**Product:** a small air-driven slide table that moves a gripper or pusher in a straight line.

**Who needs it**
- Builders of small-parts assembly machines. Stations stand side by side, so space is short and the tool must return to the same place.

**Performance**
- Stroke 30 mm. The user can shorten it by at least 4 mm at each end.
- Force at 0.5 MPa: at least 100 N out, 75 N back.
- Payload 2 kg at up to 220 mm/s, 1 kg at 300 mm/s, 0.25 kg at 500 mm/s. Each end stop takes 0.055 J with full air pressure still on.
- Free play at the tool: at most 0.01 mm.

**Size and mass**
- Closed, at most 110 long, 75 wide and 36 mm high.
- Nothing stands out beyond the table on one long side, where the next station sits.
- At most 450 g.

**Fits to**
- Machine: two M5 threads, 10 deep, 40 apart on the centre line. The same holes must pass M4 bolts from the tool side. A 4 mm dowel hole and slot, 40 apart, 20 off the centre line.
- Tool face: four M4 on 35 x 28 mm, with a 4 mm dowel hole and slot 35 apart. Tool screws enter 5 mm at most.
- Front face: two M5, 38 apart, 16 from the tool face.
- Air: M5 ports. Position switches: 4 mm round, optional.

**Environment**
- Indoors, horizontal travel, -10 to 60 °C.
- Filtered air, 0.15 to 0.7 MPa, proof pressure 1.05 MPa. Valves and flow controls belong to the machine.

**Business**
- 3,000 a year.
- Cost aim: €80 for parts and assembly.
- Processes and suppliers are open.

**Design reasoning**

**What the brief asks in numbers**

- Piston area: 100 N / 0.5 MPa = 200 mm² out, and 75 / 0.5 = 150 mm² back.
- Stop energy: with about 0.17 kg of moving parts, ½ × 2.17 kg × (0.22 m/s)² = 0.053 J. This is within 0.055 J.
- The worst case for the structure is a blow at a stop with 0.7 MPa still pushing.

**Air force either side of the mounting bolts**

1. **Two 12 mm pistons, 20 mm apart.** A single piston needs a 16 mm bore, but the machine's bolts pass through the centre line. Moved clear of an M5 thread with a 1.25 mm wall, that bore lies 8 + 1.25 + 2.5 = 11.75 mm off centre. Its 141 N at 0.7 MPa then twists the guide with 1.7 N·m on every stroke. Two bores balance, and the bolts pass between them. Two 10 mm bores give only 157 mm².
2. **5 mm stainless rods.** The areas become 226 and 187 mm², which give 113 N out and 93 N back at 0.5 MPa, and 158 N out at 0.7 MPa. With 6 mm rods the pull would be 85 N, and about 12 N of seal friction would leave 73 N, 2 N short. An M4 thread would leave a 5 mm rod no shoulder between the broken edges, so both ends carry M3. At 0.4 N·m each is clamped with 0.4 / (0.2 × 0.003) = 667 N, which is 160 MPa in the 2.3 mm thread relief.
3. **One drilling per port feeds both bores.** A 2.5 mm hole runs from the M5 port through the near bore and the web into the far bore, so no plug is needed. It opens into a 12.5 mm end chamber. The piston seal passes this chamber without touching and runs only in the honed bore.

**A guide without play in 13.5 mm of height**

4. **Crossed rollers.** Plain bushes on guide rods need about 0.02 mm of running clearance, twice the limit. Crossed rollers can be preloaded. A fixed rail, 16 x 8 mm, lies between two side guides in the table, with 3 mm rollers in 90° grooves.
5. **Eight rollers a row.** At 5 mm pitch a row is 38 mm long and travels half the stroke, 15 mm. That makes 53 mm in a 55 mm guide. Ten rollers would need 63 mm.
6. **The rail stands 3.5 mm out of the body.** At full stroke the front roller reaches 1.5 mm ahead of the body. The end plate has a window that takes the rail's nose when closed.
7. **Five M3 set screws preload one guide.** At 0.025 N·m each gives 0.025 / (0.2 × 0.003) = 42 N. Together they put 208 / (8 × 0.707) = 37 N on each roller.
8. **Hardened tool steel for rail and guides.** The estimated worst load on an end roller is 560 N. Over 2.1 mm of flank it gives √(560 × 113,000 / (π × 1.5 × 2.1)) = 2,530 MPa, against a static limit of about 4,000 MPa.

**Rods that do not fight the guide**

9. **Floating bushings.** The rods have only 0.05 mm of radial room in their covers. Screwed rigidly to the end plate, they would pull against the rollers. Each rod instead carries a spool whose 6.5 mm neck lies in an 8 mm open slot, with 0.75 mm of radial room and 0.2 mm of end play.
10. **End plate, 8 mm thick, on two M3 screws.** The thrust acts high on the plate and tips it about its lower edge: 158 × 21.8 / 4.3 = 800 N, or 400 N a screw.

**Stops that also set the stroke**

11. **Urethane-tipped M8 x 1 bolts.** Cushions inside the cylinder cannot follow a shortened stroke. A bolt with a lock nut can, by up to 5 mm at each end. The front bolt sits in a block on the body and meets a striker on the table. The rear bolt sits in a bracket and meets the table's end.
12. **Both stops on the port side.** The rail and the mounting bolts occupy the centre line. The other side must stay flush, and its switch grooves must stay open at the rear. The price is a front stop 32.5 mm off centre: 530 N × 32.5 mm = 17 N·m of twist in a blow.
13. **Bumpers behind the stops.** Rings on the rods and a pad in the end plate touch 0.6 and 0.5 mm after the adjusters' full-stroke positions.

**Closing the bores**

14. **Plugs held by rings.** At proof pressure a head cap pushes with 1.05 × 123 mm² = 129 N, so a 13 mm retaining ring is enough: its 12.5 mm² groove edge carries 10 MPa, against about 170 MPa at yield. In front, a spiral ring without lugs leaves room for the rod.

**Making 3,000 a year**

- Body and table: 6063-T6 extrusions, sawn, milled and hard anodised. The die forms the switch grooves, which would be slow undercuts in solid bar. This choice follows from the €80 aim.
- End plate, adjuster block, striker and bracket: 6061-T6, milled from flat bar and anodised. They need no tooling of their own.
- Rail and guides: O1 steel, milled soft, hardened, then ground. One guide shape serves both sides.
- Rods: turned 303 steel, ground centreless. Bushings: turned 303. Pistons, spacers and rod covers: turned 6061. Seal supports: turned brass. Adjuster bolts: turned free-cutting steel.
- Head caps: turned acetal, so that no parting line crosses the O-ring groove.
- Stoppers: stamped 304 strip.
- Tips and bumpers: moulded urethane. Roller spacers: moulded acetal.
- Bought: rollers, magnet, seals, rings, screws and lock nuts.

**Assembly**

1. Screw the pistons onto the rods with sealing adhesive, fit seals and bumpers, and push them in from the rear.
2. Slide covers, rod seals and supports over the rods and fit the spiral rings.
3. On the bench, build the guide in the table, feed in the rollers from the rear and set the preload.
4. Screw the rail to the body from the base.
5. Drop the bushings into the end plate and screw the plate to the table. Tighten each bushing to 0.4 N·m against a key in its piston.
6. Fit the head caps, striker, block, bracket and adjusters.

For service, the bracket comes off before the head caps. The whole guide comes off with the rail's two screws, because the end plate's slots are open toward the base and let go of the bushings. Hoses go to the two side ports. There is no wiring, and optional switches slide into the body's grooves beside the piston with the magnet.

**Check against the brief**

- Stroke and adjustment: met, 30 mm of 30 mm, and 5 mm at each end against 4 mm. The front bolt is drawn 2 mm in, which gives 28 mm until it is backed off.
- Force: missed once a roller row has crept, otherwise to be tested, because the friction is an estimate. Pressure times area gives 113 N out and 93 N back. Less about 12 N of seal friction, that leaves 101 N and 81 N, against 100 N and 75 N. The guide's rolling drag has yet to be worked out: over 1 N needs a larger bore. One crept row takes about 30 N more, and two take 59 N.
- Payload, speed and 0.055 J: to be tested. The front tip should squeeze about 0.7 mm.
- Play: to be tested. The estimate is 0.006 mm at 60 °C, because the aluminium table grows more than the steel. The limit is 0.01 mm at the tool, where the table's overhang adds tilt that must be worked out.
- Return to the same place: not shown. The urethane tips give with pressure and heat, by an amount still to be calculated and measured.
- Size: met, 97 x 65 x 32 mm closed against 110 x 75 x 36 mm, over the rear bolt and the adjuster block.
- Flush side: met. The set screws end 0.5 mm inside the table's edge.
- Mass: about 400 g against 450 g, an estimate to be weighed.
- Supply: missed below about 0.38 MPa once a roller row has crept, otherwise to be tested. The pull at 0.15 MPa is 28 N, against an estimated 12 N of seal friction.
- Proof pressure: to be tested.
- Temperature range: missed on paper at -10 °C once a roller row has crept, otherwise to be tested. Pushing it back needs 2 × 59 + 12 = 130 N, and the pull reaches that only at the top of the supply range, with 131 N at 0.7 MPa.
- Machine, tool, air and switch interfaces: met. Base M5 10 deep, 40 apart, on 4.2 mm holes that pass M4; tool M4 on 35 x 28 mm, 5.5 deep; front M5 38 apart, 16 up; dowels 40 and 35 apart; M5 ports; 4.4 mm grooves.
- Cost: not costed. Parts and assembly need pricing against the €80. The extrusions, the shared guide shape and the tool-free bar parts serve it.

**Creeping rollers**

- A roller row that has crept is pushed back only from about 0.38 MPa: (59 N of skidding + 12 N) / 187 mm². The 59 N is for both rows in grease, 16 × 37 N × 0.1. At -10 °C the preload about doubles, and the pull falls short below about 0.7 MPa. Each row needs a cage geared to rail and guide, which holds it to half the table's travel; its room in the 55 mm guide and its price have to be worked out.
- The model that follows doesn't have this change, which holds up its release.

**Trade-offs I accept**

- The guide is open, so it needs clean surroundings and grease.
- An off-centre payload raises the blow on the end rollers.
- The wall between the front chamber and the mounting thread is 1.25 mm.
- Nothing stops a user from screwing an adjuster past its 5 mm.
- With the front adjuster backed off, the outward blow runs through the rods' M3 threads, the bushings and the end plate's two screws. This stays open: the load on them must be calculated before release, then tested.

design.py (build123d, millimetres) builds the pieces and their assembly, and ends with product, the parts list, where each made piece names the folder of its shop programs. Part 1 of 2:

FILE: design.py
"""Twin-piston pneumatic slide table: 12 mm bores, 30 mm stroke, a rubber stroke adjuster at each end.

It lies on its table: z = 0 is the table's work face, x = 0 the body's front face, y = 0 the rail's centre line.
"""
from math import degrees, radians, sqrt, tan

from build123d import *


# ---------------------------------------------------------------- the axis
STROKE = 30
EXTENDED = 19.5  # how far the table stands out
TRIM = 5  # each adjuster shortens the stroke by up to this
IMPACT_JOULES = 0.055  # the most that the rubber stops take
HEIGHT = 32
WIDTH = 50
SIDE = WIDTH / 2

# ---------------------------------------------------------------- threads, screws and edges
PITCH = {2.5: 0.45, 3: 0.5, 4: 0.7, 5: 0.8, 8: 1}  # ISO 261; M8 is fine
CLEARANCE = {2.5: 2.9, 3: 3.4, 4: 4.5}  # ISO 273, medium
CAP_HEAD = {3: (5.5, 2.5), 4: (7, 3)}  # ISO 4762: head, socket
COUNTERBORE = {3: 6, 4: 7.5}
SUNK_HEAD_D = 4.7  # ISO 7046 M2.5
RUN_OUT = 1.6  # pitches that the tap passes the screw, and the drill the tap
DRILL_POINT = 140
LEAD_IN = 0.3
EDGE = 0.2
SEAT_PLAY, RECESS_PLAY = 0.08, 0.15  # of rail and pilots, and of the blocks, in their seats before anodising
KEY_PLAY = 0.05  # of a hexagon socket
DOWEL_D, DOWEL_SLOT, DOWEL_DEPTH = 4, 5, 3.5  # for ISO 2338 pins

# ---------------------------------------------------------------- body
BODY_L = 70
BODY_W = 47
SENSOR_SIDE = BODY_W - SIDE
BODY_EDGE_Z, BODY_LAND_Z, RIB_Z, HOLLOW_Z = 13.5, 12.5, 12, 15
RIB_Y, HOLLOW_Y, LAND_Y, STEP_Y = 10.5, 14.5, 17, 21
CHANNEL_W, CHANNEL_FLOOR_W, CHANNEL_DEPTH = 10, 8.6, 1.8
CREST_R = 8.2  # the wall round each bore
PROFILE_R = 0.4
SENSOR_D, SENSOR_MOUTH, SENSOR_PITCH, SENSOR_Y = 4.4, 3.4, 6.2, 19.7  # C-slots for 4 mm round switches
BORE_D, BORE_Y, BORE_Z = 12, 10, 22.5
BORE_YS = (BORE_Y, -BORE_Y)
MOUTH_D = 13
FRONT_MOUTH_L, REAR_MOUTH_L = 10.5, 3.5
CHAMBER_D = (BORE_D + MOUTH_D) / 2  # each port opens into an end chamber, which the piston seal passes without touching
SHOULDER_ANGLE = 30  # leads the seals from mouth to chamber and from chamber to bore
SHOULDER_L = (MOUTH_D - CHAMBER_D) / 2 / tan(radians(SHOULDER_ANGLE))
RING_GROOVE_D, RING_GROOVE_W, RING_T, RING_LUG = 13.6, 1.1, 1, 3.6  # DIN 472 13 x 1
SPIRAL_RING_WALL = 1.4  # the rings round the rods have no lugs
FRONT_RING_AT, REAR_RING_AT = 3, 1.5  # from each end face
MOUNT_M, MOUNT_DEPTH, MOUNT_XS = 5, 10, (15, 55)  # M5 x 0.8, drilled through for M4 bolts
BODY_DOWEL_Y = -20
RAIL_SCREW_M, RAIL_SCREW_L, RAIL_SCREW_XS = 4, 20, (4.8, 37.8)
RAIL_SCREW_BORE_D, RAIL_SCREW_SINK = 8.3, 4.3
PORT_M, PORT_DEPTH, PORT_XS = 5, 4, (20, 60)  # M5 x 0.8 air ports: retract, extend
PASSAGE_D = 2.5  # one drilling feeds both bores
PAST_PORT = 1.5  # from a port's axis to the end of its chamber
FRONT_CHAMBER_L, REAR_CHAMBER_L = PORT_XS[0] + PAST_PORT, BODY_L - PORT_XS[1] + PAST_PORT
RECESS_DEPTH = 1  # locates the adjuster block and the striker

# ---------------------------------------------------------------- crossed roller guide
ROLLER_D, ROLLER_L, ROLLER_PITCH, ROLLER_COUNT = 3, 2.8, 5, 8
ROLLER_Y, ROLLER_Z = 8.25, 8.5
RACE = ROLLER_D - 0.001  # across the flanks of two facing grooves, lightly preloaded
VEE = RACE / sqrt(2)  # from the roller's centre to the root of a 90 degree groove
ROW_RATIO, ROLLER_SPIN = 0.5, degrees(1 / ROLLER_D)  # mm and degrees for each mm of stroke
RELIEF_W, RELIEF_DEPTH = 0.8, 0.1  # slot at the groove's root
RACE_MOUTH_D = 4.2  # leads the rollers into each end of a raceway
SPACER_D, SPACER_PLAY = 2.8, 0.04
SPACER_L = ROLLER_PITCH - ROLLER_D - SPACER_PLAY
RAIL_W, RAIL_H, RAIL_L, RAIL_X = 16, 8, 68, -3.5
RAIL_BOLT_BORE_D, RAIL_BOLT_SINK, RAIL_BOLT_R = 8.5, 4.5, 0.5  # for the heads of M4 mounting bolts
GUIDE_W, GUIDE_H, GUIDE_L = 10, 6, 55
GUIDE_Y = 2 * ROLLER_Y - RAIL_W / 2  # its grooved face
GUIDE_FROM = 14.5  # behind the table's front end
GUIDE_SEAT_Z = ROLLER_Z - GUIDE_H / 2
RAIL_SEAT_Z = GUIDE_SEAT_Z + RAIL_H
GUIDE_SCREW_M, GUIDE_SCREW_L, GUIDE_SCREW_SINK, GUIDE_SCREW_IN = 3, 8, 3, 6
GUIDE_SCREW_COUNT, GUIDE_SCREW_PITCH = 4, 12
GUIDE_SCREW_XS = [(k - (GUIDE_SCREW_COUNT - 1) / 2) * GUIDE_SCREW_PITCH for k in range(GUIDE_SCREW_COUNT)]
GUIDE_SCREW_R = 0.2  # at the root of each counterbore, clear of the screw's head
GUIDE_MID = GUIDE_FROM + GUIDE_L / 2
PRELOAD_M, PRELOAD_L, PRELOAD_GAP = 3, 6, 0.2  # set screws press one guide onto both roller rows
PRELOAD_COUNT = GUIDE_SCREW_COUNT + 1  # on the solid steel to either side of each counterbore
PRELOAD_XS = [(k - (PRELOAD_COUNT - 1) / 2) * GUIDE_SCREW_PITCH for k in range(PRELOAD_COUNT)]
STOPPER_T, STOPPER_R = 1.5, 0.8
STOPPER_SCREW_M, STOPPER_SCREW_L = 2.5, 4
STOPPER_ENGAGED = STOPPER_SCREW_L - STOPPER_T
GUIDE_STOPPER_W, GUIDE_STOPPER_H, GUIDE_STOPPER_CORNER = 9, 5.9, 1.5
RAIL_STOPPER_W, RAIL_STOPPER_H, RAIL_STOPPER_PITCH = 15.6, 7.4, 7

# ---------------------------------------------------------------- table and end plate
TABLE_L = 71
TABLE_GAP = 2  # end plate to body, closed
TABLE_X = -TABLE_GAP - EXTENDED
TABLE_FLOOR_Z, WALL_Z, LIP_Z, LIP_Y = 5, 12, 13, 22
WALL_Y = GUIDE_Y + GUIDE_W
FRONT_WALL_Y, WALL_RUN_OUT_R = 17.7, 8  # ahead of the guides the walls thicken, in an arc
WALL_RUN_OUT_X = GUIDE_FROM - STOPPER_T
TABLE_CHAMFER = 2.5
FACE_RELIEF_W, FACE_RELIEF = 20, 0.5  # down the middle of the work face
WORK_M, WORK_XS, WORK_Y = 4, (8, 43), 14  # M4 x 0.7 tool threads, for screws that enter 5 at most
WORK_SINK_D = 4.8  # their countersinks inside the table
ACCESS_D = 9  # over the mounting threads when closed
SET_BACK = 0.5  # end plate, adjuster block and bracket stay this far inside the work face
PLATE_T, PLATE_TOP = 8, 29
PILOT_W, PILOT_H, PILOT_L, PILOT_R = 7, 6, 1.5, 1  # two pilots on the plate fit between the table's walls and lie on its guide seats
PILOT_Y, PILOT_Z = FRONT_WALL_Y - (SEAT_PLAY + PILOT_W) / 2, GUIDE_SEAT_Z + PILOT_H / 2
SLOT_W, POCKET_W, POCKET_DEPTH = 8, 11.5, 3.5
WINDOW_W, WINDOW_H, WINDOW_R, WINDOW_Z = 18, 10, 2, 9.7  # takes the rail's nose
TOOL_M, TOOL_Y, TOOL_Z = 5, 19, 16  # M5 x 0.8 tool threads
PLATE_SCREW_M, PLATE_SCREW_L, PLATE_SCREW_SINK, PLATE_SCREW_Y, PLATE_SCREW_Z = 3, 12, 3.3, 21, 5
PLATE_ENGAGED = PLATE_SCREW_L + PLATE_SCREW_SINK - PLATE_T
BUMPER_Z, BARB_ROOM_D = 18.5, 4.5
END_BUMPER_D, BUMPER_T = 7, 1.5
STEM_HOLE_D, BARB_D, BARB_L = 3.5, 4.4, 1.5
SOFT_GRIP = 0.4  # interference of the urethane pieces

# ---------------------------------------------------------------- cylinder
ROD_D, ROD_L, ROD_M = 5, 47.5, 3
ROD_STUD_L = 7.5
ROD_FLATS, ROD_FLAT_L, ROD_FLAT_AT = 4, 3, 2  # for a spanner, so near the piston's shoulder that they never reach the rod seal
THREAD_RELIEF_D, THREAD_RELIEF_W, THREAD_CHAMFER = 2.3, 1.5, 0.5
BUSHING_D, BUSHING_NECK_D, BUSHING_HEAD, BUSHING_COLLAR = 10, 6.5, 2.9, 2.5
BUSHING_PLAY = 0.2
BUSHING_NECK_L = PLATE_T - POCKET_DEPTH + BUSHING_PLAY
BUSHING_L = BUSHING_HEAD + BUSHING_NECK_L + BUSHING_COLLAR
BUSHING_SOCKET, BUSHING_SOCKET_DEPTH = 5, 1.8
BUSHING_X = TABLE_X + BUSHING_PLAY / 2 + BUSHING_COLLAR - BUSHING_L
ROD_X = BUSHING_X + BUSHING_L
MAGNET_D, MAGNET_T, MAGNET_SPACER_L, STACK_HOLE_D = 11, 2.5, 2, 3.1
STACK_L = MAGNET_SPACER_L + MAGNET_T
PISTON_D, PISTON_L = 11.8, 5.5
PISTON_BOSS_D, PISTON_BOSS_L, PISTON_SOCKET = 9, 2, 5  # for a hexagon key
SPIGOT_L = STACK_L + PISTON_L
SPIGOT_THREAD_L = PISTON_L + 2 * PITCH[ROD_M]
PISTON_SEAL_D, PISTON_SEAL_W, PISTON_GROOVE_W, PISTON_SEAL_SQUEEZE = 8, 1.4, 1.8, 0.2
ROD_BUMPER_D = 10.5
SEAL_SQUEEZE = 0.25  # of each lip of the rod seal
PLUG_PLAY, COVER_END_PLAY = 0.1, 0.15  # the end play lets the retaining ring into its groove
SUPPORT_L, SUPPORT_BORE_D = 3.5, 6
SUPPORT_X = FRONT_RING_AT + RING_T
COVER_X = SUPPORT_X + SUPPORT_L
COVER_L, COVER_BORE_D, COVER_GROOVE_AT = 8.5, 5.1, 5.2
ROD_SEAL_D, ROD_SEAL_W, ROD_SEAL_ROOM = 9, 3, 3.6
ORING_D, ORING_CORD, ORING_GROOVE_D, ORING_GROOVE_W = 10, 1.5, 10.1, 2
CAP_X = BODY_L - REAR_RING_AT - RING_T
CAP_FLANGE = REAR_MOUTH_L - REAR_RING_AT - RING_T
CAP_L, CAP_PLAY, CAP_GROOVE_AT = 5.5, 0.15, 2.2
CAP_HOLLOW_D, CAP_HOLLOW_L = 5.5, 3

# ---------------------------------------------------------------- stroke adjusters
BLOCK_M = 4
BLOCK_X, BLOCK_T, BLOCK_W, BLOCK_RELIEF = 2, 9.5, 16, 1.5
BLOCK_SCREW_ZS, BLOCK_SCREW_L, BLOCK_SINK = (17, 27), 16, 5
BLOCK_ENGAGED = BLOCK_SCREW_L + BLOCK_SINK - BLOCK_W
SEAT_Y = RECESS_DEPTH - SIDE
STRIKER_FROM, STRIKER_L, STRIKER_W, STRIKER_H, STRIKER_Z = 46.5, 18.5, 13, 10, 8
STRIKER_PITCH, STRIKER_SCREW_L, STRIKER_SINK = 8.5, 12, 5.7
STRIKER_MID = STRIKER_FROM + STRIKER_L / 2
STRIKER_SCREW_XS = (-STRIKER_PITCH / 2, STRIKER_PITCH / 2)
BRACKET_T, BRACKET_OUT_Y, BRACKET_IN_Y, BRACKET_TOP = 8, -28, 4.5, 31.8
BRACKET_LEG_W, BRACKET_R = 13, 3.5
BRACKET_SCREWS = [(y, z) for y in (0, -20) for z in (18, 27)]
BRACKET_SCREW_L, BRACKET_SINK = 10, 4.2
BRACKET_ENGAGED = BRACKET_SCREW_L + BRACKET_SINK - BRACKET_T
BOLT_M, BOLT_SOCKET, BOLT_SOCKET_DEPTH, BOLT_CHAMFER = 8, 4, 4, 0.7
FRONT_BOLT_L, REAR_BOLT_L = 19, 15  # each still fills its lock nut at full trim
FRONT_SET_IN = 2  # the front bolt stands at this much of its trim
BOLT_TURN = 360 / PITCH[BOLT_M]  # degrees for each mm of trim
CHIP_ROOM = 1  # under the broached socket
BOLT_Z, FRONT_BOLT_Y = 7, -32.5
REAR_BOLT_Y = BRACKET_OUT_Y + BRACKET_LEG_W / 2
TIP_D, TIP_T, TIP_NECK_L, TIP_HOLE_DEPTH = 6.5, 3, 2, 3.7
NUT_AF, NUT_T, NUT_TURN = 12, 4, 37  # JIS B 1181 small hexagon
FRONT_STOP_X = STRIKER_FROM - TABLE_GAP - STROKE + FRONT_SET_IN
REAR_STOP_X = TABLE_L - TABLE_GAP
BRACKET_RELIEF = REAR_STOP_X + TIP_T - BODY_L  # the leg steps back, so that the whole tip stands free to bulge

UP = (Align.CENTER, Align.CENTER, Align.MIN)
DOWN = (Align.CENTER, Align.CENTER, Align.MAX)


# ================================================================ features that several pieces share
def facing(normal, points):
    """Places for holes that enter a face with this outward normal."""
    return Locations(*[Plane(point, z_dir=normal) for point in points])


def core_d(m):
    return m - PITCH[m]


def tap_depth(m, engaged):
    return engaged + RUN_OUT * PITCH[m]


def drill_depth(m, engaged):
    return engaged + 2 * RUN_OUT * PITCH[m]


def point_l(d):
    return d / 2 / tan(radians(DRILL_POINT / 2))


def blind_hole(d, depth):
    Hole(d / 2, depth)
    with Locations((0, 0, -depth)):
        Cone(0, d / 2, point_l(d), align=DOWN, mode=Mode.SUBTRACT)


def chamfered_hole(d, depth):
    CounterSinkHole(d / 2, d / 2 + EDGE, depth, 90)


def blind_thread(m, engaged):
    chamfered_hole(m, tap_depth(m, engaged))
    blind_hole(core_d(m), drill_depth(m, engaged))


def screw_seat(m, sink, through):
    CounterBoreHole(CLEARANCE[m] / 2, COUNTERBORE[m] / 2, sink, through)


def half_section(points):
    """The section of a round piece about Z, from (radius, z) corners."""
    with BuildSketch(Plane.XZ) as section:
        Polygon(*points, align=None)
    return section.sketch


def hexagon(across_flats, z):
    with BuildSketch(Plane.XY.offset(z)) as outline:
        RegularPolygon(across_flats / 2, 6, major_radius=False)
    return outline.sketch


def raceway(y, toward):
    """The 90 degree groove and its relief slot, for rollers centred on y; the root lies toward +y or -y."""
    with BuildSketch(Plane.YZ) as groove:
        with Locations((y, 0)):
            Rectangle(RACE, RACE, rotation=45)
        with Locations((y + toward * (VEE + RELIEF_DEPTH) / 2, 0)):
            Rectangle(VEE + RELIEF_DEPTH, RELIEF_W)
    return groove.sketch


def race_mouth():
    Cone(0, RACE_MOUTH_D / 2, RACE_MOUTH_D / 2, align=DOWN, mode=Mode.SUBTRACT)


def rims(part, axis):
    """The outer edges of a piece's two end faces."""
    ends = part.faces().filter_by(axis).sort_by(axis)
    return ends[0].outer_wire().edges() + ends[-1].outer_wire().edges()


# ================================================================ body and table
def body_section(stock=0):
    """The body's extruded section; stock is what the die leaves on the base pads and in the rail seat."""
    seat = (RAIL_W + SEAT_PLAY) / 2 - stock
    underside = [(seat, RAIL_SEAT_Z - stock), (seat, RIB_Z), (RIB_Y, RIB_Z), (RIB_Y, HOLLOW_Z), (HOLLOW_Y, HOLLOW_Z),
                 (LAND_Y, BODY_LAND_Z), (STEP_Y, BODY_LAND_Z), (STEP_Y, BODY_EDGE_Z)]
    floor = HEIGHT - CHANNEL_DEPTH
    with BuildSketch() as section:
        Polygon(*underside, (SENSOR_SIDE, BODY_EDGE_Z), (SENSOR_SIDE, HEIGHT + stock), (-SIDE, HEIGHT + stock),
                (-SIDE, BODY_EDGE_Z), *[(-y, z) for y, z in reversed(underside)], align=None)
        with Locations(*[(y, 0) for y in BORE_YS]):
            Polygon((-CHANNEL_FLOOR_W / 2, floor), (CHANNEL_FLOOR_W / 2, floor), (CHANNEL_W / 2, HEIGHT), (CHANNEL_W / 2, HEIGHT + 1),
                    (-CHANNEL_W / 2, HEIGHT + 1), (-CHANNEL_W / 2, HEIGHT), align=None, mode=Mode.SUBTRACT)
        with Locations(*[(y, BORE_Z) for y in BORE_YS]):
            Circle(CREST_R)
        with Locations((SENSOR_Y, BORE_Z)), GridLocations(0, SENSOR_PITCH, 1, 2):
            Circle(SENSOR_D / 2, mode=Mode.SUBTRACT)
            Rectangle(SENSOR_D, SENSOR_MOUTH, align=(Align.MIN, Align.CENTER), mode=Mode.SUBTRACT)
        fillet([v for v in section.vertices() if v.Y < HEIGHT - EDGE and (abs(v.X) > seat + EDGE or v.Y > BORE_Z)], PROFILE_R)
    return section.sketch


def bore_mouth(ring_at, mouth_l, chamber_l):
    """One end of a bore: lead-in, retaining ring groove, the shoulder that its closure seats on, and the chamber that takes the port."""
    CounterSinkHole(MOUTH_D / 2, MOUTH_D / 2 + LEAD_IN, mouth_l, 90)
    Hole(CHAMBER_D / 2, chamber_l)
    for depth, wide, narrow in ((mouth_l, MOUTH_D, CHAMBER_D), (chamber_l, CHAMBER_D, BORE_D)):
        with Locations((0, 0, -depth)):
            Cone(narrow / 2, wide / 2, SHOULDER_L, align=DOWN, mode=Mode.SUBTRACT)
    with Locations((0, 0, -ring_at)):
        Cylinder(RING_GROOVE_D / 2, RING_GROOVE_W, align=DOWN, mode=Mode.SUBTRACT)


def make_body():
    with BuildPart() as body:
        extrude(Plane.YZ * body_section(), BODY_L, dir=(1, 0, 0))
        # cylinder bores, honed between their end chambers
        with facing((-1, 0, 0), [(0, y, BORE_Z) for y in BORE_YS]):
            Hole(BORE_D / 2, BODY_L)
            bore_mouth(FRONT_RING_AT, FRONT_MOUTH_L, FRONT_CHAMBER_L)
        with facing((1, 0, 0), [(BODY_L, y, BORE_Z) for y in BORE_YS]):
            bore_mouth(REAR_RING_AT, REAR_MOUTH_L, REAR_CHAMBER_L)
        # base: mounting threads, rail screws, dowel hole and slot
        with Locations(*[(x, 0, HEIGHT) for x in MOUNT_XS]):
            chamfered_hole(MOUNT_M, MOUNT_DEPTH)
            Hole(core_d(MOUNT_M) / 2, HEIGHT)
        with Locations(*[(x, 0, HEIGHT) for x in RAIL_SCREW_XS]):
            CounterBoreHole(CLEARANCE[RAIL_SCREW_M] / 2, RAIL_SCREW_BORE_D / 2, RAIL_SCREW_SINK, HEIGHT)
        with BuildSketch(Plane.XY.offset(HEIGHT)):
            with Locations((MOUNT_XS[0], BODY_DOWEL_Y)):
                Circle(DOWEL_D / 2)
            with Locations((MOUNT_XS[1], BODY_DOWEL_Y)):
                SlotOverall(DOWEL_SLOT, DOWEL_D)
        extrude(amount=-DOWEL_DEPTH, mode=Mode.SUBTRACT)
        # ports, each drilled on through the web into the far bore
        with facing((0, -1, 0), [(x, -SIDE, BORE_Z) for x in PORT_XS]):
            blind_thread(PORT_M, PORT_DEPTH)
            Hole(PASSAGE_D / 2, SIDE + BORE_Y)
        # seat of the adjuster block
        with Locations((BLOCK_X + BLOCK_T / 2, -SIDE, 0)):
            Box(BLOCK_T + RECESS_PLAY, 2 * RECESS_DEPTH, HEIGHT, align=UP, mode=Mode.SUBTRACT)
        with facing((0, -1, 0), [(BLOCK_X + BLOCK_T / 2, SEAT_Y, z) for z in BLOCK_SCREW_ZS]):
            blind_thread(BLOCK_M, BLOCK_ENGAGED)
        # threads of the rear bracket
        with facing((1, 0, 0), [(BODY_L, y, z) for y, z in BRACKET_SCREWS]):
            blind_thread(BLOCK_M, BRACKET_ENGAGED)
    return body.part


def table_section(stock=0):
    """The table's extruded section; stock is what the die leaves on the work face, the guide seats and the walls."""
    half = [(FACE_RELIEF_W / 2 - FACE_RELIEF, FACE_RELIEF), (FACE_RELIEF_W / 2 + stock, -stock), (SIDE - TABLE_CHAMFER - stock, -stock),
            (SIDE, TABLE_CHAMFER), (SIDE, LIP_Z), (LIP_Y, LIP_Z), (LIP_Y, WALL_Z), (FRONT_WALL_Y - stock, WALL_Z),
            (FRONT_WALL_Y - stock, GUIDE_SEAT_Z + stock), (GUIDE_Y, GUIDE_SEAT_Z + stock), (GUIDE_Y, TABLE_FLOOR_Z)]
    with BuildSketch() as section:
        Polygon(*half, *[(-y, z) for y, z in reversed(half)], align=None)
        fillet([v for v in section.vertices() if abs(v.X) > LIP_Y - EDGE and v.Y > ROLLER_Z], PROFILE_R)
    return section.sketch


def make_table():
    with BuildPart() as table:
        extrude(Plane.YZ * table_section(), TABLE_L, dir=(1, 0, 0))
        # room for the guides, with the preload gap on one side
        with BuildSketch(Plane.XY.offset(GUIDE_SEAT_Z)), Locations((WALL_RUN_OUT_X - WALL_RUN_OUT_R, -WALL_Y)):
            RectangleRounded(TABLE_L + WALL_RUN_OUT_R, 2 * WALL_Y + PRELOAD_GAP, WALL_RUN_OUT_R, align=Align.MIN)
        extrude(amount=LIP_Z, mode=Mode.SUBTRACT)
        # work face: tool threads, guide threads, access holes, dowel hole and slot
        with facing((0, 0, -1), [(x, side * WORK_Y, 0) for x in WORK_XS for side in (1, -1)]):
            chamfered_hole(WORK_M, GUIDE_SEAT_Z)
        with Locations(*[(x, side * WORK_Y, GUIDE_SEAT_Z) for x in WORK_XS for side in (1, -1)]):
            Cone(0, WORK_SINK_D / 2, WORK_SINK_D / 2, align=DOWN, mode=Mode.SUBTRACT)
        with facing((0, 0, -1), [(GUIDE_MID + x, side * (GUIDE_Y + GUIDE_SCREW_IN), 0) for x in GUIDE_SCREW_XS for side in (1, -1)]):
            chamfered_hole(GUIDE_SCREW_M, GUIDE_SEAT_Z)
        with facing((0, 0, -1), [(x + TABLE_GAP, 0, FACE_RELIEF) for x in MOUNT_XS]):
            chamfered_hole(ACCESS_D, TABLE_FLOOR_Z)
        with BuildSketch(Plane.XY.offset(FACE_RELIEF)):
            with Locations((WORK_XS[0], 0)):
                Circle(DOWEL_D / 2)
            with Locations((WORK_XS[1], 0)):
                SlotOverall(DOWEL_SLOT, DOWEL_D)
        extrude(amount=DOWEL_DEPTH, mode=Mode.SUBTRACT)
        # threads of the end plate
        with facing((-1, 0, 0), [(0, side * PLATE_SCREW_Y, PLATE_SCREW_Z) for side in (1, -1)]):
            blind_thread(PLATE_SCREW_M, PLATE_ENGAGED)
        # seat of the striker
        with Locations((STRIKER_MID, -SIDE, 0)):
            Box(STRIKER_L + RECESS_PLAY, 2 * RECESS_DEPTH, HEIGHT, align=UP, mode=Mode.SUBTRACT)
        with facing((0, -1, 0), [(STRIKER_MID + x, SEAT_Y, STRIKER_Z) for x in STRIKER_SCREW_XS]):
            chamfered_hole(BLOCK_M, SIDE - WALL_Y)
        # preload threads
        with facing((0, 1, 0), [(GUIDE_MID + x, SIDE, ROLLER_Z) for x in PRELOAD_XS]):
            chamfered_hole(PRELOAD_M, SIDE - WALL_Y)
    return table.part


def plate_outline():
    with BuildSketch() as outline:
        with Locations((0, SET_BACK)):
            Rectangle(WIDTH, PLATE_TOP - SET_BACK, align=(Align.CENTER, Align.MIN))
        chamfer(outline.vertices().group_by(Axis.Y)[0], TABLE_CHAMFER - SET_BACK)
    return outline.sketch


def pilot_outline(side):
    with BuildSketch(Plane.YZ.offset(PLATE_T)) as outline, Locations((side * PILOT_Y, PILOT_Z)):
        RectangleRounded(PILOT_W, PILOT_H, PILOT_R)
    return outline.sketch


def make_end_plate():
    with BuildPart() as plate:
        extrude(Plane.YZ * plate_outline(), PLATE_T, dir=(1, 0, 0))
        chamfer(rims(plate, Axis.X), EDGE)
        for side in (1, -1):
            extrude(pilot_outline(side), PILOT_L)
        chamfer(plate.edges().group_by(Axis.X)[-1], LEAD_IN)
        # stepped open slots for the floating bushings
        for width, depth in ((SLOT_W, PLATE_T), (POCKET_W, POCKET_DEPTH)):
            with BuildSketch(Plane.YZ), Locations(*[(y, BORE_Z) for y in BORE_YS]):
                Circle(width / 2)
                Rectangle(width, HEIGHT - BORE_Z, align=(Align.CENTER, Align.MIN))
            extrude(amount=depth, mode=Mode.SUBTRACT)
        with BuildSketch(Plane.YZ), Locations((0, WINDOW_Z)):
            RectangleRounded(WINDOW_W, WINDOW_H, WINDOW_R)
        extrude(amount=PLATE_T, mode=Mode.SUBTRACT)
        with facing((-1, 0, 0), [(0, side * TOOL_Y, TOOL_Z) for side in (1, -1)]):
            chamfered_hole(TOOL_M, PLATE_T)
        with facing((-1, 0, 0), [(0, side * PLATE_SCREW_Y, PLATE_SCREW_Z) for side in (1, -1)]):
            screw_seat(PLATE_SCREW_M, PLATE_SCREW_SINK, PLATE_T)
        with facing((1, 0, 0), [(PLATE_T, 0, BUMPER_Z)]):
            chamfered_hole(STEM_HOLE_D, PLATE_T)
        with facing((-1, 0, 0), [(0, 0, BUMPER_Z)]):
            Hole(BARB_ROOM_D / 2, POCKET_DEPTH)
    return plate.part


# ================================================================ crossed roller guide
def make_centre_rail():
    """Origin: the front end, at the height of the rollers."""
    middle = (RAIL_H - GUIDE_H) / 2
    with BuildPart() as rail:
        with Locations((RAIL_L / 2, 0, middle)):
            Box(RAIL_L, RAIL_W, RAIL_H)
        chamfer(rail.edges().filter_by(Axis.X), LEAD_IN)
        for side in (1, -1):
            extrude(raceway(side * ROLLER_Y, -side), RAIL_L, dir=(1, 0, 0), mode=Mode.SUBTRACT)
        with Locations(*[(x - RAIL_X, 0, RAIL_SEAT_Z - ROLLER_Z) for x in RAIL_SCREW_XS]):
            chamfered_hole(RAIL_SCREW_M, RAIL_H)
        with facing((0, 0, -1), [(x - RAIL_X, 0, -GUIDE_H / 2) for x in MOUNT_XS]):
            CounterBoreHole(CLEARANCE[RAIL_SCREW_M] / 2, RAIL_BOLT_BORE_D / 2, RAIL_BOLT_SINK, RAIL_H)
        fillet(rail.edges().filter_by(GeomType.CIRCLE).group_by(SortBy.RADIUS)[-1].group_by(Axis.Z)[-1], RAIL_BOLT_R)
        for x, way in ((0, -1), (RAIL_L, 1)):
            with facing((way, 0, 0), [(x, side * RAIL_STOPPER_PITCH / 2, middle) for side in (1, -1)]):
                blind_thread(STOPPER_SCREW_M, STOPPER_ENGAGED)
            with facing((way, 0, 0), [(x, side * ROLLER_Y, 0) for side in (1, -1)]):
                race_mouth()
    return rail.part


def make_side_guide():
    """Origin: the middle of the grooved face. Turned end for end it serves the other side."""
    with BuildPart() as guide:
        Box(GUIDE_L, GUIDE_W, GUIDE_H, align=(Align.CENTER, Align.MIN, Align.CENTER))
        chamfer(guide.edges().filter_by(Axis.X), LEAD_IN)
        extrude(raceway(ROLLER_Y - GUIDE_Y, 1), GUIDE_L / 2, both=True, mode=Mode.SUBTRACT)
        with Locations(*[(x, GUIDE_SCREW_IN, GUIDE_H / 2) for x in GUIDE_SCREW_XS]):
            screw_seat(GUIDE_SCREW_M, GUIDE_SCREW_SINK, GUIDE_H)
        fillet(guide.edges().filter_by(GeomType.CIRCLE).group_by(SortBy.RADIUS)[-1].group_by(Axis.Z)[0], GUIDE_SCREW_R)
        for way in (1, -1):
            with facing((way, 0, 0), [(way * GUIDE_L / 2, GUIDE_STOPPER_W / 2, 0)]):
                blind_thread(STOPPER_SCREW_M, STOPPER_ENGAGED)
            with facing((way, 0, 0), [(way * GUIDE_L / 2, ROLLER_Y - GUIDE_Y, 0)]):
                race_mouth()
    return guide.part


def stopper(width, height, screws, corner=0):
    """A plate that closes the end of a raceway; its width lies along Y."""
    with BuildPart() as plate:
        with BuildSketch() as outline:
            Rectangle(height, width)
            if corner:
                chamfer(outline.vertices(), corner)
            fillet(outline.vertices(), STOPPER_R)
        extrude(amount=STOPPER_T)
        with Locations((0, 0, STOPPER_T)), GridLocations(0, RAIL_STOPPER_PITCH, 1, screws):
            CounterSinkHole(CLEARANCE[STOPPER_SCREW_M] / 2, SUNK_HEAD_D / 2, STOPPER_T, 90)
    return plate.part


def make_rail_stopper():
    return stopper(RAIL_STOPPER_W, RAIL_STOPPER_H, 2)


def make_guide_stopper():
    return stopper(GUIDE_STOPPER_W, GUIDE_STOPPER_H, 1, GUIDE_STOPPER_CORNER)


def make_roller_spacer():
    """A flat-ended pin along the row: it keeps the pitch however it is turned, and its diagonal is too long to tumble in the race."""
    with BuildPart() as spacer:
        Cylinder(SPACER_D / 2, SPACER_L)
        chamfer(rims(spacer, Axis.Z), EDGE / 2)
    return spacer.part


# ================================================================ cylinder
def make_piston_rod():
    """Origin: the shoulder that the floating bushing is screwed against. At the far end a plain length centres spacer and magnet."""
    def stud(shoulder, way, length, root):
        corners = [(ROD_D / 2, -2 * LEAD_IN), (ROD_D / 2 - LEAD_IN, 0), *root,
                   (ROD_M / 2, length - THREAD_CHAMFER), (ROD_M / 2 - THREAD_CHAMFER, length), (0, length)]
        return [(r, shoulder + way * z) for r, z in corners]

    relief = [(THREAD_RELIEF_D / 2, 0), (THREAD_RELIEF_D / 2, THREAD_RELIEF_W), (ROD_M / 2, THREAD_RELIEF_W)]
    with BuildPart() as rod:
        revolve(half_section(stud(0, -1, ROD_STUD_L, relief)[::-1] + stud(ROD_L, 1, SPIGOT_L, [(ROD_M / 2, 0)])), Axis.Z)
        with Locations((0, 0, ROD_L - ROD_FLAT_AT)), PolarLocations(ROD_FLATS / 2, 2):
            Box(ROD_D, ROD_D, ROD_FLAT_L, align=(Align.MIN, Align.CENTER, Align.MAX), mode=Mode.SUBTRACT)
    return rod.part


def collar(d, bore, length, edge=EDGE):
    with BuildPart() as ring:
        Cylinder(d / 2, length, align=UP)
        chamfer(rims(ring, Axis.Z), edge)
        Hole(bore / 2)
    return ring.part


def groove_section(root_d, z, width):
    return half_section([(root_d / 2, z), (MOUTH_D, z), (MOUTH_D, z + width), (root_d / 2, z + width)])


def make_piston():
    with BuildPart() as piston:
        add(collar(PISTON_D, ROD_M, PISTON_L, LEAD_IN))
        revolve(groove_section(PISTON_SEAL_D, (PISTON_L - PISTON_GROOVE_W) / 2, PISTON_GROOVE_W), Axis.Z, mode=Mode.SUBTRACT)
        with facing((0, 0, -1), [(0, 0, 0)]):
            chamfered_hole(ROD_M, PISTON_L)
        with Locations((0, 0, PISTON_L)):
            Cylinder(PISTON_BOSS_D / 2, PISTON_BOSS_L, align=UP)
        chamfer(piston.edges().sort_by(Axis.Z)[-1], LEAD_IN)
        extrude(hexagon(PISTON_SOCKET + KEY_PLAY, PISTON_L), PISTON_BOSS_L, mode=Mode.SUBTRACT)
    return piston.part


def make_magnet_spacer():
    return collar(MAGNET_D, STACK_HOLE_D, MAGNET_SPACER_L)


def make_piston_spacer():
    return collar(MAGNET_D, STACK_HOLE_D, STACK_L)


def make_seal_support():
    return collar(MOUTH_D - PLUG_PLAY, SUPPORT_BORE_D, SUPPORT_L, LEAD_IN)


def cover_profile():
    flange, plug, seat = (MOUTH_D - PLUG_PLAY) / 2, (CHAMBER_D - PLUG_PLAY) / 2, FRONT_MOUTH_L - COVER_X - COVER_END_PLAY
    return [(flange - EDGE, 0), (flange, EDGE), (flange, seat), (plug, seat + SHOULDER_L), (plug, COVER_L - LEAD_IN), (plug - LEAD_IN, COVER_L)]


def make_rod_cover():
    with BuildPart() as cover:
        revolve(half_section([(0, 0), *cover_profile(), (0, COVER_L)]), Axis.Z)
        revolve(groove_section(ORING_GROOVE_D, COVER_GROOVE_AT, ORING_GROOVE_W), Axis.Z, mode=Mode.SUBTRACT)
        with facing((0, 0, -1), [(0, 0, 0)]):
            CounterBoreHole(COVER_BORE_D / 2, ROD_SEAL_D / 2, ROD_SEAL_ROOM, COVER_L)
        chamfer(cover.faces().sort_by(Axis.Z)[0].inner_wires()[0].edges(), LEAD_IN)
    return cover.part


def cap_profile():
    flange, plug = (MOUTH_D - CAP_PLAY) / 2, (CHAMBER_D - CAP_PLAY) / 2
    return [(flange, 0), (flange, CAP_FLANGE), (plug, CAP_FLANGE + SHOULDER_L), (plug, CAP_L - LEAD_IN), (plug - LEAD_IN, CAP_L)]


def make_head_cap():
    """Origin: the outer face. It ends behind the rear port, and clear of the piston even when the end bumper is squeezed."""
    with BuildPart() as cap:
        revolve(half_section([(0, 0), *cap_profile(), (0, CAP_L)]), Axis.Z)
        revolve(groove_section(ORING_GROOVE_D, CAP_GROOVE_AT, ORING_GROOVE_W), Axis.Z, mode=Mode.SUBTRACT)
        Cylinder(CAP_HOLLOW_D / 2, CAP_HOLLOW_L, align=UP, mode=Mode.SUBTRACT)
    return cap.part


def make_floating_bushing():
    with BuildPart() as bushing:
        add(collar(BUSHING_D, ROD_M, BUSHING_L))
        revolve(groove_section(BUSHING_NECK_D, BUSHING_HEAD, BUSHING_NECK_L), Axis.Z, mode=Mode.SUBTRACT)
        chamfer([flank.outer_wire().edge() for flank in bushing.faces().filter_by(Axis.Z).sort_by(Axis.Z)[1:-1]], LEAD_IN)
        extrude(hexagon(BUSHING_SOCKET + KEY_PLAY, 0), BUSHING_SOCKET_DEPTH, mode=Mode.SUBTRACT)
        with Locations((0, 0, BUSHING_L)):
            chamfered_hole(ROD_M, BUSHING_L)
    return bushing.part


def make_rod_bumper():
    with BuildPart() as bumper:
        Cylinder(ROD_BUMPER_D / 2, BUMPER_T, align=UP)
        Hole((ROD_D - SOFT_GRIP) / 2)
    return bumper.part


def plug_bumper(head_d, head_t, neck_l):
    """A pad of 95 Shore A urethane on z = 0. Its stem is tight in a hole below, and its barb springs out behind that hole's neck."""
    with BuildPart() as bumper:
        Cylinder(head_d / 2, head_t, align=UP)
        chamfer(bumper.edges().sort_by(Axis.Z)[-1], LEAD_IN)
        Cylinder((STEM_HOLE_D + SOFT_GRIP) / 2, neck_l, align=DOWN)
        with Locations((0, 0, -neck_l)):
            Cone(STEM_HOLE_D / 2 - EDGE, BARB_D / 2, BARB_L, align=DOWN)
    return bumper.part


def make_end_bumper():
    return plug_bumper(END_BUMPER_D, BUMPER_T, PLATE_T - POCKET_DEPTH)


# ================================================================ stroke adjusters
def make_adjuster_tip():
    return plug_bumper(TIP_D, TIP_T, TIP_NECK_L)


def block_outline():
    with BuildSketch() as outline, Locations((-BLOCK_W / 2, HEIGHT / 2)):
        Rectangle(BLOCK_W, HEIGHT - 2 * SET_BACK)
    return outline.sketch


def make_adjuster_block():
    """y = 0 is the face that seats in the body; below it the block steps back to clear the table."""
    with BuildPart() as block:
        extrude(Plane.YZ * block_outline(), BLOCK_T, dir=(1, 0, 0))
        chamfer(rims(block, Axis.X), EDGE)
        Box(BLOCK_T, BLOCK_RELIEF, BODY_EDGE_Z, align=(Align.MIN, Align.MAX, Align.MIN), mode=Mode.SUBTRACT)
        with facing((0, -1, 0), [(BLOCK_T / 2, -BLOCK_W, z) for z in BLOCK_SCREW_ZS]):
            screw_seat(BLOCK_M, BLOCK_SINK, BLOCK_W)
            chamfered_hole(COUNTERBORE[BLOCK_M], BLOCK_SINK)
        with facing((-1, 0, 0), [(0, FRONT_BOLT_Y - SEAT_Y, BOLT_Z)]):
            chamfered_hole(BOLT_M, BLOCK_T)
    return block.part


def make_striker_block():
    """Origin: the middle of the face that seats in the table."""
    with BuildPart() as striker:
        Box(STRIKER_L, STRIKER_W, STRIKER_H, align=(Align.CENTER, Align.MAX, Align.CENTER))
        chamfer(rims(striker, Axis.Y), EDGE)
        with facing((0, -1, 0), [(x, -STRIKER_W, 0) for x in STRIKER_SCREW_XS]):
            screw_seat(BLOCK_M, STRIKER_SINK, STRIKER_W)
            chamfered_hole(COUNTERBORE[BLOCK_M], STRIKER_SINK)
    return striker.part


def bracket_outline():
    leg_y = BRACKET_OUT_Y + BRACKET_LEG_W
    with BuildSketch() as outline:
        Polygon((BRACKET_OUT_Y, SET_BACK), (leg_y, SET_BACK), (leg_y, BODY_EDGE_Z), (BRACKET_IN_Y, BODY_EDGE_Z),
                (BRACKET_IN_Y, BRACKET_TOP), (BRACKET_OUT_Y, BRACKET_TOP), align=None)
        fillet(outline.vertices().sort_by_distance((leg_y, BODY_EDGE_Z, 0))[0], BRACKET_R)
        chamfer(outline.vertices().sort_by_distance((BRACKET_OUT_Y, SET_BACK, 0))[0], TABLE_CHAMFER)
    return outline.sketch


def make_rear_bracket():
    with BuildPart() as bracket:
        extrude(Plane.YZ * bracket_outline(), BRACKET_T, dir=(1, 0, 0))
        chamfer(rims(bracket, Axis.X), EDGE)
        Box(BRACKET_RELIEF, WIDTH, BODY_EDGE_Z, align=(Align.MIN, Align.MAX, Align.MIN), mode=Mode.SUBTRACT)
        with facing((1, 0, 0), [(BRACKET_T, y, z) for y, z in BRACKET_SCREWS]):
            screw_seat(BLOCK_M, BRACKET_SINK, BRACKET_T)
        with facing((1, 0, 0), [(BRACKET_T, REAR_BOLT_Y, BOLT_Z)]):
            chamfered_hole(BOLT_M, BRACKET_T)
    return bracket.part


def adjuster_bolt(length):
    """Origin: the end that carries the tip."""
    with BuildPart() as bolt:
        Cylinder(BOLT_M / 2, length, align=DOWN)
        chamfer(rims(bolt, Axis.Z), BOLT_CHAMFER)
        chamfered_hole(STEM_HOLE_D, TIP_HOLE_DEPTH)
        with Locations((0, 0, -TIP_NECK_L)):
            Cylinder(BARB_ROOM_D / 2, BARB_L, align=DOWN, mode=Mode.SUBTRACT)
        with facing((0, 0, -1), [(0, 0, -length)]):
            CounterSinkHole(BOLT_SOCKET / 2, BOLT_SOCKET / 2 + THREAD_CHAMFER, BOLT_SOCKET_DEPTH, 90)
            blind_hole(BOLT_SOCKET, BOLT_SOCKET_DEPTH + CHIP_ROOM)
        extrude(hexagon(BOLT_SOCKET + KEY_PLAY, -length), BOLT_SOCKET_DEPTH, mode=Mode.SUBTRACT)
    return bolt.part


def make_front_adjuster_bolt():
    return adjuster_bolt(FRONT_BOLT_L)


def make_rear_adjuster_bolt():
    return adjuster_bolt(REAR_BOLT_L)


# ================================================================ bought parts
def make_cap_screw(m, length):
    head, socket = CAP_HEAD[m]
    with BuildPart() as screw:
        Cylinder(head / 2, m, align=UP)
        Cylinder(m / 2, length, align=DOWN)
        chamfer(rims(screw, Axis.Z), m / 10)
        extrude(hexagon(socket, m), -0.55 * m, mode=Mode.SUBTRACT)
    return screw.part


def make_stopper_screw():
    r, head = STOPPER_SCREW_M / 2, SUNK_HEAD_D / 2
    with BuildPart() as screw:
        revolve(half_section([(0, -STOPPER_SCREW_L), (r - EDGE, -STOPPER_SCREW_L), (r, EDGE - STOPPER_SCREW_L), (r, r - head), (head, 0), (0, 0)]), Axis.Z)
        for plane in (Plane.XZ, Plane.YZ):  # cross recess
            with BuildSketch(plane):
                Polygon((-1.4, 0), (-0.4, -1.4), (0.4, -1.4), (1.4, 0), align=None)
            extrude(amount=0.3, both=True, mode=Mode.SUBTRACT)
    return screw.part


def make_preload_screw():
    with BuildPart() as screw:
        Cylinder(PRELOAD_M / 2, PRELOAD_L, align=DOWN)
        chamfer(rims(screw, Axis.Z), LEAD_IN)
        extrude(hexagon(PRELOAD_M / 2, 0), -2, mode=Mode.SUBTRACT)
    return screw.part


def make_lock_nut():
    flat, corner = NUT_AF / 2 - EDGE, NUT_AF / 2 + 1
    bevel = (corner - flat) * tan(radians(30))
    with BuildPart() as nut:
        revolve(half_section([(BOLT_M / 2, 0), (flat, 0), (corner, bevel), (corner, NUT_T - bevel), (flat, NUT_T), (BOLT_M / 2, NUT_T)]), Axis.Z)
        extrude(hexagon(NUT_AF, 0), NUT_T, mode=Mode.INTERSECT)
    return nut.part


def make_roller():
    with BuildPart() as roller:
        Cylinder(ROLLER_D / 2, ROLLER_L)
        chamfer(rims(roller, Axis.Z), EDGE)
    return roller.part


def make_magnet():
    return collar(MAGNET_D, STACK_HOLE_D, MAGNET_T)


def make_o_ring():
    with BuildPart() as ring:
        Torus((ORING_D + ORING_CORD) / 2, ORING_CORD / 2)
    return ring.part


def make_piston_seal():
    """A narrow double-acting ring: two beads with a waist between them. It runs in grease."""
    inner, outer = PISTON_SEAL_D / 2, BORE_D / 2 + PISTON_SEAL_SQUEEZE
    with BuildPart() as seal:
        with BuildSketch(Plane.XZ), Locations((inner + PISTON_SEAL_W / 2, 0), (outer - PISTON_SEAL_W / 2, 0)):
            Circle(PISTON_SEAL_W / 2)
        revolve(axis=Axis.Z)
    return seal.part


def make_rod_seal():
    """A U-cup whose lips open toward +z, the pressure side."""
    inner, outer, lip, heel = ROD_D / 2, ROD_SEAL_D / 2, 0.6, 1.2
    with BuildPart() as seal:
        revolve(half_section([(inner, 0), (outer, 0), (outer + SEAL_SQUEEZE, ROD_SEAL_W), (outer + SEAL_SQUEEZE - lip, ROD_SEAL_W),
                              ((inner + outer) / 2, heel), (inner - SEAL_SQUEEZE + lip, ROD_SEAL_W), (inner - SEAL_SQUEEZE, ROD_SEAL_W)]), Axis.Z)
    return seal.part


def make_retaining_ring():
    outer, band, offset, lug_d, eye_d, gap_angle = RING_GROOVE_D / 2, 1.5, 0.3, 3.4, 1.5, 70
    lug_at = outer - RING_LUG + lug_d / 2
    with BuildPart() as ring:
        with BuildSketch():
            Circle(outer)
            with Locations((offset, 0)):
                Circle(outer - band, mode=Mode.SUBTRACT)
            gap = outer * tan(radians(gap_angle / 2))
            Polygon((0, 0), (outer, -gap), (2 * outer, 0), (outer, gap), align=None, mode=Mode.SUBTRACT)
            with PolarLocations(lug_at, 2, -gap_angle / 2, gap_angle, endpoint=True):
                Circle(lug_d / 2)
                Circle(eye_d / 2, mode=Mode.SUBTRACT)
        extrude(amount=RING_T)
    return ring.part


def make_spiral_ring():
    """Two turns of flat wire; between their ends one turn crosses over."""
    outer, gap_angle = RING_GROOVE_D / 2, 30
    with BuildPart() as ring:
        for thickness, start, angle in ((RING_T, gap_angle / 2, 360 - gap_angle), (RING_T / 2, -gap_angle / 2, gap_angle)):
            with BuildSketch(Plane.XZ.rotated((0, 0, start))), Locations((outer - SPIRAL_RING_WALL / 2, RING_T / 2)):
                Rectangle(SPIRAL_RING_WALL, thickness)
            revolve(axis=Axis.Z, revolution_arc=angle)
    return ring.part


# ================================================================ the product
def along(x, y, z, way=1, turn=0):
    """Places a piece with its Z axis along +x (way 1) or -x (way -1)."""
    return Location((x, y, z)) * Rot(X=turn) * Rot(Y=90 * way)


def copies(name, *numbers):
    return [f"{name}-{n}" for n in numbers]


def thread(male, m, start, end):
    return {"male": male, "d": m, "pitch": PITCH[m], "from": start, "to": end}

if __name__ == "__main__":
    guide_x = TABLE_X + GUIDE_MID
    stack_x = ROD_X + ROD_L
    piston_x = stack_x + STACK_L
    rail_z = RAIL_SEAT_Z - RAIL_H / 2
    row_x = GUIDE_MID - TABLE_GAP - STROKE / 4 - EXTENDED / 2  # the rows are centred in the guides at half stroke
    roller_xs = [row_x + (k - (ROLLER_COUNT - 1) / 2) * ROLLER_PITCH for k in range(ROLLER_COUNT)]
    rollers = dict(enumerate([Location((x, side * ROLLER_Y, ROLLER_Z), (side * 45 + 90 * k, 0, 0)) for side in (1, -1) for k, x in enumerate(roller_xs)], 1))
    rail_ends = [(RAIL_X, -1), (RAIL_X + RAIL_L, 1)]
    guide_ends = [(guide_x + way * GUIDE_L / 2, side * (GUIDE_Y + GUIDE_STOPPER_W / 2), way) for way in (-1, 1) for side in (1, -1)]
    adjusters = [along(FRONT_STOP_X - TIP_T, FRONT_BOLT_Y, BOLT_Z), along(REAR_STOP_X + TIP_T, REAR_BOLT_Y, BOLT_Z, -1)]

    guide, roller, spacer = make_side_guide(), make_roller(), make_roller_spacer()
    rail_stopper, guide_stopper, stopper_screw = make_rail_stopper(), make_guide_stopper(), make_stopper_screw()
    o_ring, retaining_ring, lock_nut = make_o_ring(), make_retaining_ring(), make_lock_nut()
    guide_screw = make_cap_screw(GUIDE_SCREW_M, GUIDE_SCREW_L)

    assembly = Compound(children=[
        Location((0, 0, 0)) * make_body(),  # Body-1
        Location((RAIL_X, 0, ROLLER_Z)) * make_centre_rail(),  # Centre rail-1
        *[Location((x, 0, HEIGHT - RAIL_SCREW_SINK)) * make_cap_screw(RAIL_SCREW_M, RAIL_SCREW_L) for x in RAIL_SCREW_XS],  # Rail screw
        *[along(x, 0, rail_z, way) * rail_stopper for x, way in rail_ends],  # Rail stopper
        *[along(x + way * STOPPER_T, side * RAIL_STOPPER_PITCH / 2, rail_z, way) * stopper_screw for x, way in rail_ends for side in (1, -1)],  # Stopper screw
        *[along(COVER_X, y, BORE_Z) * make_rod_cover() for y in BORE_YS],  # Rod cover
        *[along(COVER_X, y, BORE_Z) * make_rod_seal() for y in BORE_YS],  # Rod seal
        *[along(SUPPORT_X, y, BORE_Z) * make_seal_support() for y in BORE_YS],  # Seal support
        *[along(CAP_X, y, BORE_Z, -1) * make_head_cap() for y in BORE_YS],  # Head cap
        *[along(COVER_X + COVER_GROOVE_AT + ORING_GROOVE_W / 2, y, BORE_Z) * o_ring for y in BORE_YS],  # O-ring
        *[along(CAP_X - CAP_GROOVE_AT - ORING_GROOVE_W / 2, y, BORE_Z) * o_ring for y in BORE_YS],  # O-ring
        *[along(FRONT_RING_AT, y, BORE_Z) * make_spiral_ring() for y in BORE_YS],  # Spiral ring
        *[along(CAP_X, y, BORE_Z) * retaining_ring for y in BORE_YS],  # Retaining ring
        *[along(ROD_X, y, BORE_Z) * make_piston_rod() for y in BORE_YS],  # Piston rod
        *[along(BUSHING_X, y, BORE_Z) * make_floating_bushing() for y in BORE_YS],  # Floating bushing
        *[along(stack_x, y, BORE_Z, -1) * make_rod_bumper() for y in BORE_YS],  # Rod bumper
        along(stack_x, BORE_Y, BORE_Z) * make_magnet_spacer(),  # Magnet spacer-1
        along(stack_x + MAGNET_SPACER_L, BORE_Y, BORE_Z) * make_magnet(),  # Magnet-1
        along(stack_x, -BORE_Y, BORE_Z) * make_piston_spacer(),  # Piston spacer-1
        *[along(piston_x, y, BORE_Z) * make_piston() for y in BORE_YS],  # Piston
        *[along(piston_x + PISTON_L / 2, y, BORE_Z) * make_piston_seal() for y in BORE_YS],  # Piston seal
        Location((TABLE_X, 0, 0)) * make_table(),  # Table-1
        Location((guide_x, GUIDE_Y, ROLLER_Z)) * guide,  # Side guide-1
        Location((guide_x, -GUIDE_Y, ROLLER_Z), (0, 0, 180)) * guide,  # Side guide-2
        *[Location((guide_x + x, side * (GUIDE_Y + GUIDE_SCREW_IN), GUIDE_SEAT_Z + GUIDE_H - GUIDE_SCREW_SINK)) * guide_screw for side in (1, -1) for x in GUIDE_SCREW_XS],  # Guide screw
        *[Location((guide_x + x, WALL_Y + PRELOAD_L, ROLLER_Z), (-90, 0, 0)) * make_preload_screw() for x in PRELOAD_XS],  # Preload screw
        *[along(x, y, ROLLER_Z, way) * guide_stopper for x, y, way in guide_ends],  # Guide stopper
        *[along(x + way * STOPPER_T, y, ROLLER_Z, way) * stopper_screw for x, y, way in guide_ends],  # Stopper screw
        *[place * roller for place in rollers.values()],  # Roller
        *[along(x + ROLLER_PITCH / 2, side * ROLLER_Y, ROLLER_Z) * spacer for side in (1, -1) for x in roller_xs[:-1]],  # Roller spacer
        Location((TABLE_X - PLATE_T, 0, 0)) * make_end_plate(),  # End plate-1
        *[along(TABLE_X - PLATE_T + PLATE_SCREW_SINK, side * PLATE_SCREW_Y, PLATE_SCREW_Z, -1) * make_cap_screw(PLATE_SCREW_M, PLATE_SCREW_L) for side in (1, -1)],  # Plate screw
        along(TABLE_X, 0, BUMPER_Z) * make_end_bumper(),  # End bumper-1
        Location((TABLE_X + STRIKER_MID, SEAT_Y, STRIKER_Z)) * make_striker_block(),  # Striker block-1
        *[Location((TABLE_X + STRIKER_MID + x, SEAT_Y - STRIKER_W + STRIKER_SINK, STRIKER_Z), (90, 0, 0)) * make_cap_screw(BLOCK_M, STRIKER_SCREW_L) for x in STRIKER_SCREW_XS],  # Striker screw
        Location((BLOCK_X, SEAT_Y, 0)) * make_adjuster_block(),  # Adjuster block-1
        *[Location((BLOCK_X + BLOCK_T / 2, SEAT_Y - BLOCK_W + BLOCK_SINK, z), (90, 0, 0)) * make_cap_screw(BLOCK_M, BLOCK_SCREW_L) for z in BLOCK_SCREW_ZS],  # Block screw
        Location((BODY_L, 0, 0)) * make_rear_bracket(),  # Rear bracket-1
        *[along(BODY_L + BRACKET_T - BRACKET_SINK, y, z) * make_cap_screw(BLOCK_M, BRACKET_SCREW_L) for y, z in BRACKET_SCREWS],  # Bracket screw
        adjusters[0] * make_front_adjuster_bolt(),  # Front adjuster bolt-1
        adjusters[1] * make_rear_adjuster_bolt(),  # Rear adjuster bolt-1
        *[place * make_adjuster_tip() for place in adjusters],  # Adjuster tip
        along(BLOCK_X, FRONT_BOLT_Y, BOLT_Z, -1, NUT_TURN) * lock_nut,  # Lock nut-1
        along(BODY_L + BRACKET_T, REAR_BOLT_Y, BOLT_Z, 1, NUT_TURN) * lock_nut,  # Lock nut-2
    ])

    FRONT, REAR, ABOVE, BELOW, PORT_SIDE, FAR_SIDE = [-1, 0, 0], [1, 0, 0], [0, 0, 1], [0, 0, -1], [0, -1, 0], [0, 1, 0]

    def put(names, way, travel):
        return {"put": names, "from": way, "travel": travel}

    def cylinder_steps(n, stack):
        """The piston is tightened to 0.4 N m, by its socket against the rod's flats. Bore, rod and seals are greased."""
        return [
            {"group": f"piston {n}", "steps": [
                {"put": [f"Piston rod-{n}"]}, *[put([name], REAR, 20) for name in stack], put([f"Piston-{n}"], REAR, 20),
                put([f"Piston seal-{n}"], REAR, 20), put([f"Rod bumper-{n}"], FRONT, 70)]},
            put([f"@piston {n}"], REAR, 110),
            {"group": f"cover {n}", "steps": [{"put": [f"Rod cover-{n}"]}, put([f"O-ring-{n}"], REAR, 15), put([f"Rod seal-{n}"], FRONT, 15)]},
            put([f"@cover {n}"], FRONT, 55), put([f"Seal support-{n}"], FRONT, 45), put([f"Spiral ring-{n}"], FRONT, 45)]

    def cap_steps(n):
        return [
            {"group": f"cap {n}", "steps": [{"put": [f"Head cap-{n}"]}, put([f"O-ring-{n + 2}"], FRONT, 15)]},
            put([f"@cap {n}"], REAR, 25), put([f"Retaining ring-{n}"], REAR, 15)]

    def roller_steps():
        """Rollers and spacers go in greased, with one guide still slack. With the table 2 mm past closed, each row stops on its front guide stopper."""
        steps = []
        for n in range(1, ROLLER_COUNT + 1):
            steps.append(put(copies("Roller", n, n + ROLLER_COUNT), REAR, 80))
            if n < ROLLER_COUNT:
                steps.append(put(copies("Roller spacer", n, n + ROLLER_COUNT - 1), REAR, 80))
        return steps

    def travel(ratio=1):
        return [-EXTENDED * ratio, (STROKE - EXTENDED) * ratio]

    def ends_row(n):
        return n % ROLLER_COUNT in (0, 1)

    def roller_joint(n):
        """An inner roller turns between its two spacers; the first and last of a row roll along their grooves."""
        at, axis = rollers[n].position, Plane(rollers[n]).z_dir
        axis = axis if axis.Z * at.Y > 0 else -axis
        joint = {"name": f"roller {n}", "moves": f"roller {n}", "at": at}
        if ends_row(n):
            return {**joint, "type": "turn-slide", "on": "body", "axis": FRONT, "about": axis, "range": {"slide": travel(ROW_RATIO), "turn": travel(ROLLER_SPIN)}}
        return {**joint, "type": "hinge", "on": "roller rows", "axis": axis}

    def rolling(joint, ratio, n):
        return {"follows": joint, "drive": "stroke", "ratio": ratio, "friction": True, "planet": True,
                "between": [f"Roller-{n}", f"Side guide-{1 + (n > ROLLER_COUNT)}"]}

    def adjuster_joints(n, end, at, inward, outward, proud, set_in):
        """A stop that is set by hand: slacken the nut, turn the bolt, lock the nut against the block."""
        screw = {"type": "screw", "at": at, "pitch": PITCH[BOLT_M]}
        return [{"name": f"{end} trim", "on": "body", "moves": f"{end} adjuster", "axis": inward, **screw,
                 "range": [-set_in * BOLT_TURN, (TRIM - set_in) * BOLT_TURN], "after": {f"{end} lock": (TRIM - set_in) * BOLT_TURN},
                 "holds_by": [f"Lock nut-{n}", ("Adjuster block-1", "Rear bracket-1")[n - 1]]},
                {"name": f"{end} lock", "on": f"{end} adjuster", "moves": f"{end} nut", "axis": outward, **screw,
                 "range": [0, (proud + 1) * BOLT_TURN], "comes_out": True}]

    ANODISED, URETHANE = "aluminium", "#d9c48a plastic"
    product = {
        "name": "Pneumatic slide table, twin 12 mm bores, 30 mm stroke",
        "yearly": 3000,
        "pieces": {
            "Body": {"folder": "body", "material": "aluminium 6063-T6", "finish": ANODISED},
            "Table": {"folder": "table", "material": "aluminium 6063-T6", "finish": ANODISED},
            "End plate": {"folder": "end_plate", "material": "aluminium 6061-T6", "finish": ANODISED},
            "Adjuster block": {"folder": "adjuster_block", "material": "aluminium 6061-T6", "finish": ANODISED,
                               "threads": [thread(False, BOLT_M, [0, FRONT_BOLT_Y - SEAT_Y, BOLT_Z], [BLOCK_T, FRONT_BOLT_Y - SEAT_Y, BOLT_Z])]},
            "Striker block": {"folder": "striker_block", "material": "aluminium 6061-T6", "finish": ANODISED},
            "Rear bracket": {"folder": "rear_bracket", "material": "aluminium 6061-T6", "finish": ANODISED,
                             "threads": [thread(False, BOLT_M, [BRACKET_T, REAR_BOLT_Y, BOLT_Z], [BRACKET_RELIEF, REAR_BOLT_Y, BOLT_Z])]},
            "Centre rail": {"folder": "centre_rail", "material": "tool steel O1", "finish": "steel"},
            "Side guide": {"folder": "side_guide", "material": "tool steel O1", "finish": "steel"},
            "Rail stopper": {"folder": "rail_stopper", "material": "stainless steel 304", "finish": "stainless steel"},
            "Guide stopper": {"folder": "guide_stopper", "material": "stainless steel 304", "finish": "stainless steel"},
            "Roller spacer": {"folder": "roller_spacer", "material": "acetal (POM)", "finish": "white plastic"},
